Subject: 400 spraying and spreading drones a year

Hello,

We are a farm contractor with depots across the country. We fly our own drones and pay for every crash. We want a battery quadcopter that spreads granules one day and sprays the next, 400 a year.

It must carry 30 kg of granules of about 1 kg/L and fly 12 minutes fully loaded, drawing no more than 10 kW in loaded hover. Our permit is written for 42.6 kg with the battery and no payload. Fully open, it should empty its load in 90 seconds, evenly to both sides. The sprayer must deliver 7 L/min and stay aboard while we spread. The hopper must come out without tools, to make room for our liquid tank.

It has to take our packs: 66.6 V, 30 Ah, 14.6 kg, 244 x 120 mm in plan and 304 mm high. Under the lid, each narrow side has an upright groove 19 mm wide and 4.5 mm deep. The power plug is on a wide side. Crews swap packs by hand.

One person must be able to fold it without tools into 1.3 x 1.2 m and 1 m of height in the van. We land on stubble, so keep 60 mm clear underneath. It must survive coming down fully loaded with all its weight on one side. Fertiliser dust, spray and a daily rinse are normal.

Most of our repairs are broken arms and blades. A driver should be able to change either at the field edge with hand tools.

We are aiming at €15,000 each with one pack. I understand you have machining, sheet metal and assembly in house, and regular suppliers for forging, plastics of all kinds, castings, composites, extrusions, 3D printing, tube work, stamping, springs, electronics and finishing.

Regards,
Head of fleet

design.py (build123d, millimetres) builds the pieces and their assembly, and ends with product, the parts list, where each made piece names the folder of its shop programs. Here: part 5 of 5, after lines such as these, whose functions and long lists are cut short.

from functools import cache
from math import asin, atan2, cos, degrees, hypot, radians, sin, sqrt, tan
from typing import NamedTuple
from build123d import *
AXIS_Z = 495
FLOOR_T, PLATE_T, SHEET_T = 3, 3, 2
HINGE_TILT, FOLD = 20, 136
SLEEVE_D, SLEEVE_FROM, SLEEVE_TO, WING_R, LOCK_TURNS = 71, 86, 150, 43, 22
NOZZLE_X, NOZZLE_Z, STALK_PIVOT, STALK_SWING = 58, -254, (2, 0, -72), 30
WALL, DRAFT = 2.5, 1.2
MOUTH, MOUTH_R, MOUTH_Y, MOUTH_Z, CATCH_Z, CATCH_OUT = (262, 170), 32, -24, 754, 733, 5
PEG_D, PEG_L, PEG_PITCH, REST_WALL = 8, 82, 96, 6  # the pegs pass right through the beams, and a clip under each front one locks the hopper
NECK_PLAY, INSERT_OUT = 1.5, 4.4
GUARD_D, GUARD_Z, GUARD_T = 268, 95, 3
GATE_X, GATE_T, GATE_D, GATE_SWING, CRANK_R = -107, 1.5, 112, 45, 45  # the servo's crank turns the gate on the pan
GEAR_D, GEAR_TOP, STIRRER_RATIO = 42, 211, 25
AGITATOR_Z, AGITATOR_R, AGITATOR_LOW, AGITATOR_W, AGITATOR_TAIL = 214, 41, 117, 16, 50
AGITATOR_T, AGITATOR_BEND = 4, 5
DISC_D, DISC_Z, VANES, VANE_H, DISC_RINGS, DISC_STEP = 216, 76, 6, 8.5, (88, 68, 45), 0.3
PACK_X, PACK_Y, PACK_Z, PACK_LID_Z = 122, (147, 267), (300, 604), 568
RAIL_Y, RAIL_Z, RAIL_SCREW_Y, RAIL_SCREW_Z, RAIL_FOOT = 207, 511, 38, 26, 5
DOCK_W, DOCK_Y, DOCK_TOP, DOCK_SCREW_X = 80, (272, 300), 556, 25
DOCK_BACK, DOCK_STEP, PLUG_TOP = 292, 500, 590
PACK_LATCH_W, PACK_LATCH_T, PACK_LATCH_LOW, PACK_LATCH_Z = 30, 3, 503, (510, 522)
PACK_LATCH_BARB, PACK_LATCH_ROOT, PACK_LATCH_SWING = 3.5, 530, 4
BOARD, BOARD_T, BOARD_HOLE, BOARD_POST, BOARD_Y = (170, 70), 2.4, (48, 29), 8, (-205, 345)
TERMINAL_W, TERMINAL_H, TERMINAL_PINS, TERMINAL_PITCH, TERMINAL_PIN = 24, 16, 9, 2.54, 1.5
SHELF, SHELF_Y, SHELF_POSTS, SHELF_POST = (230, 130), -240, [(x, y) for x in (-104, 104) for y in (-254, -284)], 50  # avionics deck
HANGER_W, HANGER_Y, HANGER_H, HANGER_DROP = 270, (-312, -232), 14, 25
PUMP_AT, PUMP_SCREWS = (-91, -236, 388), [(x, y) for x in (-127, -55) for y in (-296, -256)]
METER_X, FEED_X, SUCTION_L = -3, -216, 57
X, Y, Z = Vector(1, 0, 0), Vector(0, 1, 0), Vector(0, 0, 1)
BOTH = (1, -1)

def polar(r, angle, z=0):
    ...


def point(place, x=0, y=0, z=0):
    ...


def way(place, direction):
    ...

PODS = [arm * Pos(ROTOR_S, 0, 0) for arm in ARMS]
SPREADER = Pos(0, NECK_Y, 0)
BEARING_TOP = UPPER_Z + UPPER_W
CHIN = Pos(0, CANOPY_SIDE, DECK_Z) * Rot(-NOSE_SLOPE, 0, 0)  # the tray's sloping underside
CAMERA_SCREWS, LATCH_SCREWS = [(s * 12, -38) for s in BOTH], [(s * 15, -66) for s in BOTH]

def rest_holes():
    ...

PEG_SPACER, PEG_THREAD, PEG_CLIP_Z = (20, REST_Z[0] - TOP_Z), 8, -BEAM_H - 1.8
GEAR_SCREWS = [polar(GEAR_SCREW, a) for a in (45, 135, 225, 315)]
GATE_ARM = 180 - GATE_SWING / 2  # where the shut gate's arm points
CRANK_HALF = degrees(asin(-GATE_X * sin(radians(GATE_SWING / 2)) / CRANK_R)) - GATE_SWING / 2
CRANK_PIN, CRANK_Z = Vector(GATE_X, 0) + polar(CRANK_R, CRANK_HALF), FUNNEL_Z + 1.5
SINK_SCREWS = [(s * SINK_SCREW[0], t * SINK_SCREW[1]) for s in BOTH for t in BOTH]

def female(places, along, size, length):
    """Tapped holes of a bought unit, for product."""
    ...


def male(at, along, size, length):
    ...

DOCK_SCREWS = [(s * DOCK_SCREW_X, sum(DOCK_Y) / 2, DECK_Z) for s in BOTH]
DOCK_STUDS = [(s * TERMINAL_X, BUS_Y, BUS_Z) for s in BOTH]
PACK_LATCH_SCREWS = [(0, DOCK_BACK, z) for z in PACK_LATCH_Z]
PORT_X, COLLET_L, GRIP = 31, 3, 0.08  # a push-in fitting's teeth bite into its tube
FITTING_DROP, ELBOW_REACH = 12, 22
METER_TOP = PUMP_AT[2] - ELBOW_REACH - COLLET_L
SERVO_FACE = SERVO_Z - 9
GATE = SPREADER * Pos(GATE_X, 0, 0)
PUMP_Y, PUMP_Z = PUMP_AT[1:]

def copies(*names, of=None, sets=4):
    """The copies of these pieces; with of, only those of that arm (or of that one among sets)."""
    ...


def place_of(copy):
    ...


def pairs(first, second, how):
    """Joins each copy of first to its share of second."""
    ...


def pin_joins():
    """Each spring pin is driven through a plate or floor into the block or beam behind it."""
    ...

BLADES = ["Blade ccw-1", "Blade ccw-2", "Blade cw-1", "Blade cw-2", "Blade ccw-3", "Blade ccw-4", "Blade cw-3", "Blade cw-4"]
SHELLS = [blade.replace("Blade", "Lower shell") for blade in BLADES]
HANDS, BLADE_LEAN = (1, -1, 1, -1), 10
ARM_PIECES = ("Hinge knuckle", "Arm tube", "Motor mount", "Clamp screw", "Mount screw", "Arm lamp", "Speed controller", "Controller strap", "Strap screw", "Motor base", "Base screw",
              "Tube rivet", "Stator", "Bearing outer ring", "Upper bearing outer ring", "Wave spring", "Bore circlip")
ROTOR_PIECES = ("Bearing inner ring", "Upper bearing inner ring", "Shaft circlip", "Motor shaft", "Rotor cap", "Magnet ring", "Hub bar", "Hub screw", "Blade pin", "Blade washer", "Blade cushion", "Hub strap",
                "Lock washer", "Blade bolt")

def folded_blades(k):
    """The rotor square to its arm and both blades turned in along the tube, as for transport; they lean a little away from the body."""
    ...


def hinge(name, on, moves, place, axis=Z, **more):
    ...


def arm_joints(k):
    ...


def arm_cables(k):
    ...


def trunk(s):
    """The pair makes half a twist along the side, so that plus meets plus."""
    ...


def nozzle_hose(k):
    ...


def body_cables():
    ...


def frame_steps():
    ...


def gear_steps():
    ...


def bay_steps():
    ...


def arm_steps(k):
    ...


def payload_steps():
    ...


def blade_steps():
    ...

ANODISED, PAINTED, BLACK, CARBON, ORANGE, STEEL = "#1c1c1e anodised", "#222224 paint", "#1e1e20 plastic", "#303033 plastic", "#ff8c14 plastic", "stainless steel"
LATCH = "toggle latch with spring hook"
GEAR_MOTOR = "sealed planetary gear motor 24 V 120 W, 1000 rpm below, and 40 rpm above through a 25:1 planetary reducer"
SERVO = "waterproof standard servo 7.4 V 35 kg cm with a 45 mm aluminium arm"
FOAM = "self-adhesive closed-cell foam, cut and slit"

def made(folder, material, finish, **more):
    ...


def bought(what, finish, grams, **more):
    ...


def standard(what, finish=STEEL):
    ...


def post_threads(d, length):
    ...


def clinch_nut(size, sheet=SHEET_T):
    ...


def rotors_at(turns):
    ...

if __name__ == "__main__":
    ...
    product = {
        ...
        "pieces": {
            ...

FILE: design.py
            "Camera": bought("FPV camera with lamp and bracket, 12 V 4 W", BLACK, 55, material="PC", threads=female([point(CHIN, *p) for p in CAMERA_SCREWS], way(CHIN, -Z), 3, 6)),
            "Canopy latch": bought(LATCH, "#1c1c1e paint", 22, material="stainless steel 304", threads=female([point(CHIN, *p) for p in LATCH_SCREWS], way(CHIN, -Z), 3, 6)),
            "Latch hook": bought(LATCH, "blackened steel", 4, material="spring steel", flexible=True),
            "Chin screw": standard("ISO4762 M3x8"),
            "Board post": bought("hexagon standoff M3 x 8, male-female", "brass", 1.7, material="brass", threads=post_threads(3, BOARD_POST)),
            "Power board": made("power_board", "FR4", "green plastic"),
            "Board screw": standard("ISO4762 M3x6"),
            "Power socket": bought("keyed two-pole board socket with 7 mm bullet contacts, right angle, 150 A steady", "#e8b020 plastic", 16, material="PA6"),
            "Plus plug": bought("single-pole keyed bullet plug 7 mm, red, 150 A steady", "#c0281e plastic", 8, material="PA6"),
            "Minus plug": bought("single-pole keyed bullet plug 7 mm, black, 150 A steady", BLACK, 8, material="PA6"),
            "Board terminal": bought("tinned brass board terminal M8, 81 pins, 500 A", "brass", 72, material="brass", threads=female([Z * TERMINAL_H], -Z, 8, 14)),
            "Deck post": bought("hexagon standoff M3 x 50, male-female", STEEL, 10, material="stainless steel 303", threads=post_threads(3, SHELF_POST)),
            "Avionics deck": made("avionics_deck", "aluminium 5052-H32", ANODISED),
            "Deck screw": standard("ISO4762 M3x8"),
            "Flight controller": bought("flight controller with inertial sensors and barometer, 5 V 3 W", "dark grey paint", 90, material="aluminium"),
            "Power module": bought("power module, 12 to 80 V in, 5 V 3 A and 12 V 3 A out, fused", BLACK, 45, material="aluminium"),
            "Radio": bought("radio receiver and video link 2.4 GHz, 12 V 5 W", BLACK, 60, material="aluminium"),
            "Bus hub": bought("cable hub for CAN and payload leads, 12 V 1 W, passes 80 V 10 A", BLACK, 30, material="PC"),
            "Satellite antenna": bought("RTK satellite receiver with compass on a mast, 5 V 1 W", BLACK, 70, material="PC"),
            "Antenna nut": clinch_nut(6, FLOOR_T),
            "Whip antenna": bought("whip antenna 2.4 GHz with swivel knuckle and M6 stud", BLACK, 16, material="TPU", threads=male((0, 0, 0), Z, 6, 7)),
            "Canopy seal": bought("self-adhesive foam sealing strip 3 x 3", "black rubber", 1, material="foam"),
            "Trunk plug": bought(FOAM, "black rubber", 2, material="foam"),
            "Side plug": bought(FOAM, "black rubber", 0.5, material="foam"),
            "Bay sill": made("bay_sill", "aluminium 5052-H32", ANODISED),
            "Sill screw": standard("ISO7380 M4x8"),
            "Canopy": made("canopy", "ASA", ORANGE),
            "Nose window": made("nose_window", "ASA", BLACK),
            "Battery socket": bought("battery socket with six floating blades, 300 A steady and 550 A for a minute, on its post", BLACK, 260, material="PA6-GF30",
                                     threads=female(DOCK_SCREWS, Z, 4, 12) + female(DOCK_STUDS, -Z, 8, 13) + female(PACK_LATCH_SCREWS, -Y, 4, 9)),
            "Dock screw": standard("ISO4762 M4x12"),
            "Bus bar": made("bus_bar", "copper", "tin"),
            "Bus screw": standard("ISO4762 M8x16"),
            "Battery latch": made("battery_latch", "PA6-GF30", BLACK),
            "Latch screw": standard("ISO7380 M4x10"),
            "Rear seal": made("rear_seal", "foam", "black rubber"),
            "Rear plug": bought(FOAM, "black rubber", 3, material="foam"),
            "Dock plug": bought(FOAM, "black rubber", 0.7, material="foam"),
            "Rear cover": made("rear_cover", "ASA", ORANGE),
            "Cover screw": standard("ISO4762 M3x8"),
            "Battery": bought("smart battery pack in a hard aluminium case, 18 lithium cells 66.6 V 30 Ah, with protection, fuse, thermistor and switch", "#8a807c paint", 14600, material="aluminium"),
            "Hanger post": bought("hexagon standoff M3 x 25, male-female", STEEL, 5, material="stainless steel 303", threads=post_threads(3, HANGER_DROP)),
            "Pump hanger": made("pump_hanger", "aluminium 5052-H32", ANODISED),
            "Hanger nut": clinch_nut(4),
            "Hanger screw": standard("ISO7380 M3x8"),
            "Spare screw": standard("ISO7380 M3x5"),
            "Pump": bought("brushless diaphragm pump with driver, 18 cells, 8 L/min 60 W", "#1c1c1e paint", 620, material="PA6-GF30", threads=[t for s in BOTH for t in female([Vector(PUMP_AT) + X * s * PORT_X], -s * X, 16, 10)]),
            "Pump screw": standard("ISO4762 M4x16"),
            "Pump adapter": bought("brass push-in adapter M16 x 1.5 for 12 mm tube", "brass", 40, material="brass", threads=male((0, 0, 0), -Z, 16, 8)),
            "Suction tube": bought("polyurethane tube 12 x 9", "clear", 2, material="TPU"),
            "Pressure tube": bought("polyurethane tube 12 x 9", "clear", 4, material="TPU"),
            "Elbow": bought("push-in elbow for 12 mm tube", BLACK, 16, material="PBT-GF30"),
            "Flow meter": bought("electromagnetic flow meter 5 V 1 W, 0.5 to 10 L/min, for 12 mm tube", BLACK, 85, material="PA6-GF30"),
            "Tank hose": bought("polyurethane tube 12 x 9", "clear", 3, material="TPU"),
            "Reducer": bought("push-in reducer 12 to 8 mm with eye", BLACK, 13, material="PBT-GF30"),
            "Hose tee": bought("push-in tee 8 mm with eye", BLACK, 12, material="PBT-GF30"),
            "Fitting screw": standard("ISO4762 M3x12"),
            "Hopper": made("hopper", "HDPE", "#f0f0f0 plastic"),
            "Hopper rest": made("hopper_rest", "aluminium 6063-T6", ANODISED, threads=female([h.at for h in rest_holes()[2:]], Z, 6, REST_WALL)),
            "Rest screw": standard("ISO7380 M5x10"),
            "Hopper peg": made("hopper_peg", "stainless steel 303", STEEL, threads=male(Z * (PEG_SPACER[1] - 1), Z, 6, PEG_THREAD + 1)),
            "Peg spacer": bought("spacer 6.2 x 20 x 7", ANODISED, 5, material="aluminium"),
            "Peg clip": bought("spring cotter DIN 11024, 2 mm, for an 8 mm pin", STEEL, 2.3, material="stainless spring steel 301", flexible=True),
            "Hopper lid": made("hopper_lid", "ASA", BLACK),
            "Lid latch": made("lid_latch", "ASA", BLACK),
            "Spreader housing": made("spreader_housing", "PA6-GF30", BLACK),
            "Neck insert": bought("flanged press-in insert M6 for plastics", "brass", 4, material="brass", threads=female([Z * INSERT_OUT], -Z, 6, INSERT_OUT + 4.3)),
            "Neck knob": bought("fluted knob screw M6 x 12", BLACK, 12, material="PA6", threads=male((0, 0, 0), -Z, 6, 12)),
            "Neck screw": bought("low-head cap screw DIN 7984 M6x8", STEEL, 3.5, material="stainless steel 316", threads=male((0, 0, 0), -Z, 6, 8)),
            "Spreader pan": made("spreader_pan", "aluminium 5052-H32", ANODISED),
            "Pan nut": clinch_nut(4),
            "Cone nut": clinch_nut(3),
            "Servo nut": standard("ISO10511 M3"),
            "Pan screw": standard("ISO4762 M4x12"),
            "Cone screw": standard("ISO4762 M3x16"),
            "Spreader motor": bought(GEAR_MOTOR, "steel", 620, material="steel", threads=female([p + Z * GUARD_Z for p in GEAR_SCREWS], Z, 3, 8)),
            "Spreader spindle": bought(GEAR_MOTOR, STEEL, 42, material="stainless steel 304", threads=female([Z * (DISC_Z + WALL)], Z, 4, 10)),
            "Stirrer shaft": bought(GEAR_MOTOR, STEEL, 13, material="stainless steel 304", threads=female([Z * (AGITATOR_Z + AGITATOR_T - 0.2)], -Z, 3, 9)),
            "Gearbox screw": standard("ISO7380 M3x8"),
            "Agitator": made("agitator", "stainless steel 304", STEEL),
            "Agitator screw": standard("ISO4762 M3x8"),
            "Agitator washer": bought("mudguard washer M3, 3.2 x 12", STEEL, 0.7, material="stainless steel 304"),
            "Spreader disc": made("spreader_disc", "PA6-GF30", BLACK),
            "Disc screw": standard("ISO7380 M4x10"),
            "Gate servo": bought(SERVO, BLACK, 62, material="PA6-GF30"),
            "Servo horn": bought(SERVO, "aluminium", 6, material="aluminium", threads=female([(CRANK_R, 0, CRANK_Z)], Z, 3, 4)),
            "Servo screw": standard("ISO4762 M3x12"),
            "Spreader gate": made("spreader_gate", "stainless steel 304", STEEL),
            "Gate screw": standard("ISO4762 M3x5"),
            "Drive box": made("drive_box", "PA6-GF30", BLACK),
            "Lead grommet": bought("rubber grommet with bend relief, for a 7 mm hole and 4 mm cable", "black rubber", 0.4, material="rubber EPDM"),
            "Box screw": standard("ISO4762 M4x10"),
            "Heat sink": made("heat_sink", "aluminium 6063-T6", ANODISED),
            "Spreader driver": bought("potted spreader driver, 18 cells in, 24 V 10 A and 7.4 V 3 A out", BLACK, 70, material="aluminium", threads=female([(x, y, -WALL) for x, y in SINK_SCREWS], -Z, 3, 7)),
            "Sink screw": standard("ISO4762 M3x12"),
        },
        "bodies": {
            "frame": [],
            **{f"arm {k + 1}": copies(*ARM_PIECES, of=k) + copies("Hose clip", "Nozzle bracket", "Nozzle screw", of=k - 2, sets=2) for k in range(4)},
            **{f"stalk {n}": [f"Nozzle-{n}"] for n in (1, 2)},
            **{f"sleeve {k + 1}": copies("Lock sleeve", of=k) for k in range(4)},
            **{f"rotor {k + 1}": copies(*ROTOR_PIECES, of=k) for k in range(4)},
            **{f"blade {b + 1}": [name, SHELLS[b], f"Blade bush-{b + 1}"] for b, name in enumerate(BLADES)},
            **{f"nozzle disc {n}": [f"Nozzle disc-{n}"] for n in (1, 2)},
            "spreader disc": copies("Spreader spindle", "Spreader disc", "Disc screw"),
            "agitator": copies("Stirrer shaft", "Agitator", "Agitator washer", "Agitator screw"),
            "gate crank": copies("Servo horn", "Gate screw"),
            "gate": copies("Spreader gate"),
            "pack": copies("Battery"),
        },
        "joins": [
            *pairs(copies("Arm tube"), copies("Hinge knuckle"), "glue"), *pairs(copies("Motor mount"), copies("Arm tube"), "clamp"), *pairs(copies("Controller strap"), copies("Arm tube"), "clamp"),
            *pairs(copies("Hose clip"), copies("Arm tube")[2:], "clamp"), *pairs(copies("Stator"), copies("Motor base"), "glue"), *pairs(copies("Magnet ring"), copies("Rotor cap"), "glue"),
            *pairs(copies("Bearing outer ring"), copies("Motor base"), "press"), *pairs(copies("Bearing inner ring"), copies("Motor shaft"), "press"),
            *pairs(SHELLS, BLADES, "glue"),  # structural acrylic on primed faces, about 2 MPa of shear at peak thrust
            *pairs(copies("Blade bush"), BLADES, "press"), *pairs(copies("Blade bush"), SHELLS, "press"),
            *pairs(copies("Bore circlip"), copies("Motor base"), "snap"), *pairs(copies("Shaft circlip"), copies("Motor shaft"), "snap"),
            *pairs(copies("Upper bearing inner ring"), copies("Motor shaft"), "press"), *pairs(copies("Blade pin"), copies("Hub bar"), "press"), *pin_joins(),
            *pairs(copies("Tube rivet"), copies("Arm tube"), "stake"), *pairs(copies("Lead clamp"), copies("Root tube"), "press"),
            *pairs(copies("Foam elbow"), copies("Landing hoop"), "press"), *pairs(copies("Skid pad"), copies("Landing hoop"), "press"),
            *pairs(copies("Power socket"), copies("Power board"), "solder"), *pairs(copies("Board terminal"), ["Power board-2"], "solder"),
            *[join for plug in ("Plus plug", "Minus plug") for join in pairs(copies(plug), copies("Power socket"), "press")],  # plugged in, and held by their sprung contacts
            *pairs(copies("Flight controller", "Power module", "Radio", "Bus hub", "Satellite antenna"), copies("Avionics deck"), "glue"),  # on double-sided foam tape
            *pairs(copies("Grommet"), copies("Front floor"), "press"), ["Lead grommet-1", "Drive box-1", "press"],
            *pairs(copies("Canopy seal"), copies("Nose tray"), "glue"), *pairs(copies("Trunk plug"), ["Cross beam-2"], "glue"),
            *pairs(copies("Side plug"), ["Corner block-2", "Corner block-1"], "glue"), *pairs(copies("Rear plug"), copies("Rear seal"), "glue"), ["Dock plug-1", "Battery socket-1", "glue"],
            *pairs(copies("Holder catch"), copies("Arm holder"), "glue"), ["Nose window-1", "Canopy-1", "glue"], *pairs(copies("Lid latch"), copies("Hopper lid"), "glue"), *pairs(copies("Lid latch"), copies("Hopper"), "snap"),
            *pairs(copies("Peg spacer"), ["Left beam-1", "Right beam-1"], "rests"),  # the hopper lifts out once its clips are drawn and its spreader is unhooked
            *pairs(copies("Peg clip"), ["Hopper peg-2", "Hopper peg-3"], "snap"), ["Latch hook-1", "Nose window-1", "snap"],
            *[[fitting, tube, "press"] for fitting, tube in (("Pump adapter-1", "Suction tube-1"), ("Elbow-1", "Suction tube-1"), ("Elbow-1", "Flow meter-1"), ("Flow meter-1", "Tank hose-1"),
                                                             ("Pump adapter-2", "Pressure tube-1"), ("Elbow-2", "Pressure tube-1"))],  # pushed in past a toothed ring and a seal
            *pairs(copies("Radar saddle"), ["Crossbar-1"], "clamp"),

            *[join for nut, sheet in (("Hanger nut", "Pump hanger"), ("Pan nut", "Spreader pan"), ("Cone nut", "Spreader pan"), ("Antenna nut", "Front floor"))
              for join in pairs(copies(nut), copies(sheet), "press")],  # clinched: the sheet flows into a groove in the shank
            *pairs(copies("Neck insert"), copies("Hopper"), "press"),  # barbed, and drawn against its flange by the screw
            *pairs(copies("Lead bush"), copies("Corner block"), "press"),
            *[join for bush in ("Trunk bush", "Signal bush") for join in pairs(copies(bush), copies("Cross beam")[::-1], "press")],  # the bushes latch behind the wall
        ],
        "joints": [
            *[joint for k in range(4) for joint in arm_joints(k)],
            *[hinge(f"stalk {n}", f"arm {n + 2}", f"stalk {n}", PODS[n + 1] * Pos(STALK_PIVOT), -Y, range=[0, STALK_SWING], holds_by=[f"Nozzle bracket-{n}", f"Nozzle-{n}"]) for n in (1, 2)],
            *[hinge(f"nozzle {n}", f"stalk {n}", f"nozzle disc {n}", place_of(f"Nozzle disc-{n}")) for n in (1, 2)],
            hinge("spreader", "frame", "spreader disc", SPREADER * Pos(0, 0, GUARD_Z)),
            hinge("agitator", "frame", "agitator", SPREADER * Pos(0, 0, GEAR_TOP)),
            hinge("gate crank", "frame", "gate crank", GATE * Pos(0, 0, SERVO_FACE), -Z, range=[0, 2 * CRANK_HALF]),
            hinge("gate", "frame", "gate", SPREADER * Pos(0, 0, GUARD_Z), range=[0, GATE_SWING]),
            {"name": "pack", "type": "slide", "on": "frame", "moves": "pack", "at": (0, RAIL_Y, PACK_LID_Z), "axis": (0, 0, 1), "range": [0, PACK_LID_Z - PACK_Z[0]], "comes_out": True,
             "after": {"battery latch": PACK_LATCH_SWING}, "holds_by": "hand"},  # let go, it falls home, and the latch snaps over its plug
        ],
        "stops": [{"joint": f"fold {n}", "at": FOLD, "between": [f"Arm tube-{n}", f"Arm holder-{n}"]} for n in (1, 2, 3, 4)] + [{"joint": "pack", "at": 0, "between": ["Battery-1", "Battery rail-1"]}],
        "loops": [{"between": ["gate", "gate crank"], "type": "slot", "at": tuple(point(SPREADER, CRANK_PIN.X, CRANK_PIN.Y, GUARD_Z + 1)), "axis": (0, 0, 1), "along": tuple(polar(1, GATE_ARM))}],
        "couples": [{"follows": "agitator", "drive": "spreader", "ratio": 1 / STIRRER_RATIO, "between": ["Stirrer shaft-1", "Spreader spindle-1"], "unit": True}],
        "limbs": [{"name": "battery latch", "of": "Battery latch-1", "box": [(-PACK_LATCH_W, DOCK_BACK - 6, PACK_LATCH_ROOT), (PACK_LATCH_W, DOCK_Y[1], PACK_Z[1] + 5)],
                   "at": (0, DOCK_BACK + PACK_LATCH_T / 2, PACK_LATCH_ROOT), "axis": (-1, 0, 0), "range": [0, PACK_LATCH_SWING]}],
        "bends": [*[[catch, f"Arm tube-{k + 1}"] for k in range(4) for catch in copies("Holder catch", of=k)],
                  *[[f"Sleeve catch-{n}", f"Lock sleeve-{n}"] for n in (1, 2, 3, 4)]],  # lifted by the teeth as the sleeve is tightened, and by a thumb to open it
        "drives": [
            *[{"joint": f"rotor {n}", "by": [f"Stator-{n}", f"Magnet ring-{n}"], "rated": 11, "peak": 23, "speed": 24000} for n in (1, 2, 3, 4)],
            *[{"joint": f"nozzle {n}", "by": [f"Nozzle-{n}", f"Nozzle disc-{n}"], "rated": 0.08, "peak": 0.18, "speed": 96000} for n in (1, 2)],
            {"joint": "spreader", "by": ["Spreader motor-1", "Spreader spindle-1"], "rated": 1.0, "peak": 1.8, "speed": 6000},  # throwing asks 0.55 N m at full gate, and the agitator 0.15
            {"joint": "gate crank", "by": ["Gate servo-1", "Servo horn-1"], "rated": 1.2, "peak": 3.4, "speed": 300},
        ],
        "tools": [{"on": "Hopper-1", "at": (0, MOUTH_Y, AXIS_Z), "payload_kg": 30}],
        "carries": [{"on": ["Hopper-1"], "newtons": 300}],
        "balances": True,
        "cables": [*[c for k in range(4) for c in arm_cables(k)], *trunk(1), *trunk(-1), *body_cables(), nozzle_hose(2), nozzle_hose(3)],
        "order": [*frame_steps(), *gear_steps(), *bay_steps(), *[step for k in range(4) for step in arm_steps(k)], *payload_steps(), *blade_steps()],
        "show": [
            {"move": rotors_at(2), "seconds": 1, "steady": True},
            {"move": {**rotors_at(4), "gate crank": 2 * CRANK_HALF}, "seconds": 1, "steady": True},
            {"move": {**rotors_at(6), "gate crank": 0}, "seconds": 1, "steady": True},
            {"move": {name: angle + (360 * 6 * HANDS[k] if name.startswith("rotor") else 0) for k in range(4) for name, angle in folded_blades(k).items()}, "seconds": 1},
            {"move": {**{f"lock {n}": 360 * LOCK_TURNS for n in (1, 2, 3, 4)}, "stalk 1": STALK_SWING, "stalk 2": STALK_SWING}, "seconds": 0.7},
            {"move": {f"fold {n}": FOLD for n in (1, 2, 3, 4)}, "seconds": 1.5},
        ],
        "spec": {"grams": 42600, "volts": 66.6, "watts": 10000, "run_hours": 0.2,
                 "loads": [{"on": "Motor base-1", "newtons": 430, "way": (0, 0, 1), "at": tuple(point(PODS[0], 0, 0, BEARING_TOP))}],  # one rotor's peak thrust
                 "flows": [{"of": "water", "bar": 3, "in": (METER_X, PUMP_Y, METER_TOP - 62 - SUCTION_L), "out": (FEED_X, PUMP_Y + ELBOW_REACH - 3, PUMP_Z), "bore": 5}]},
    }
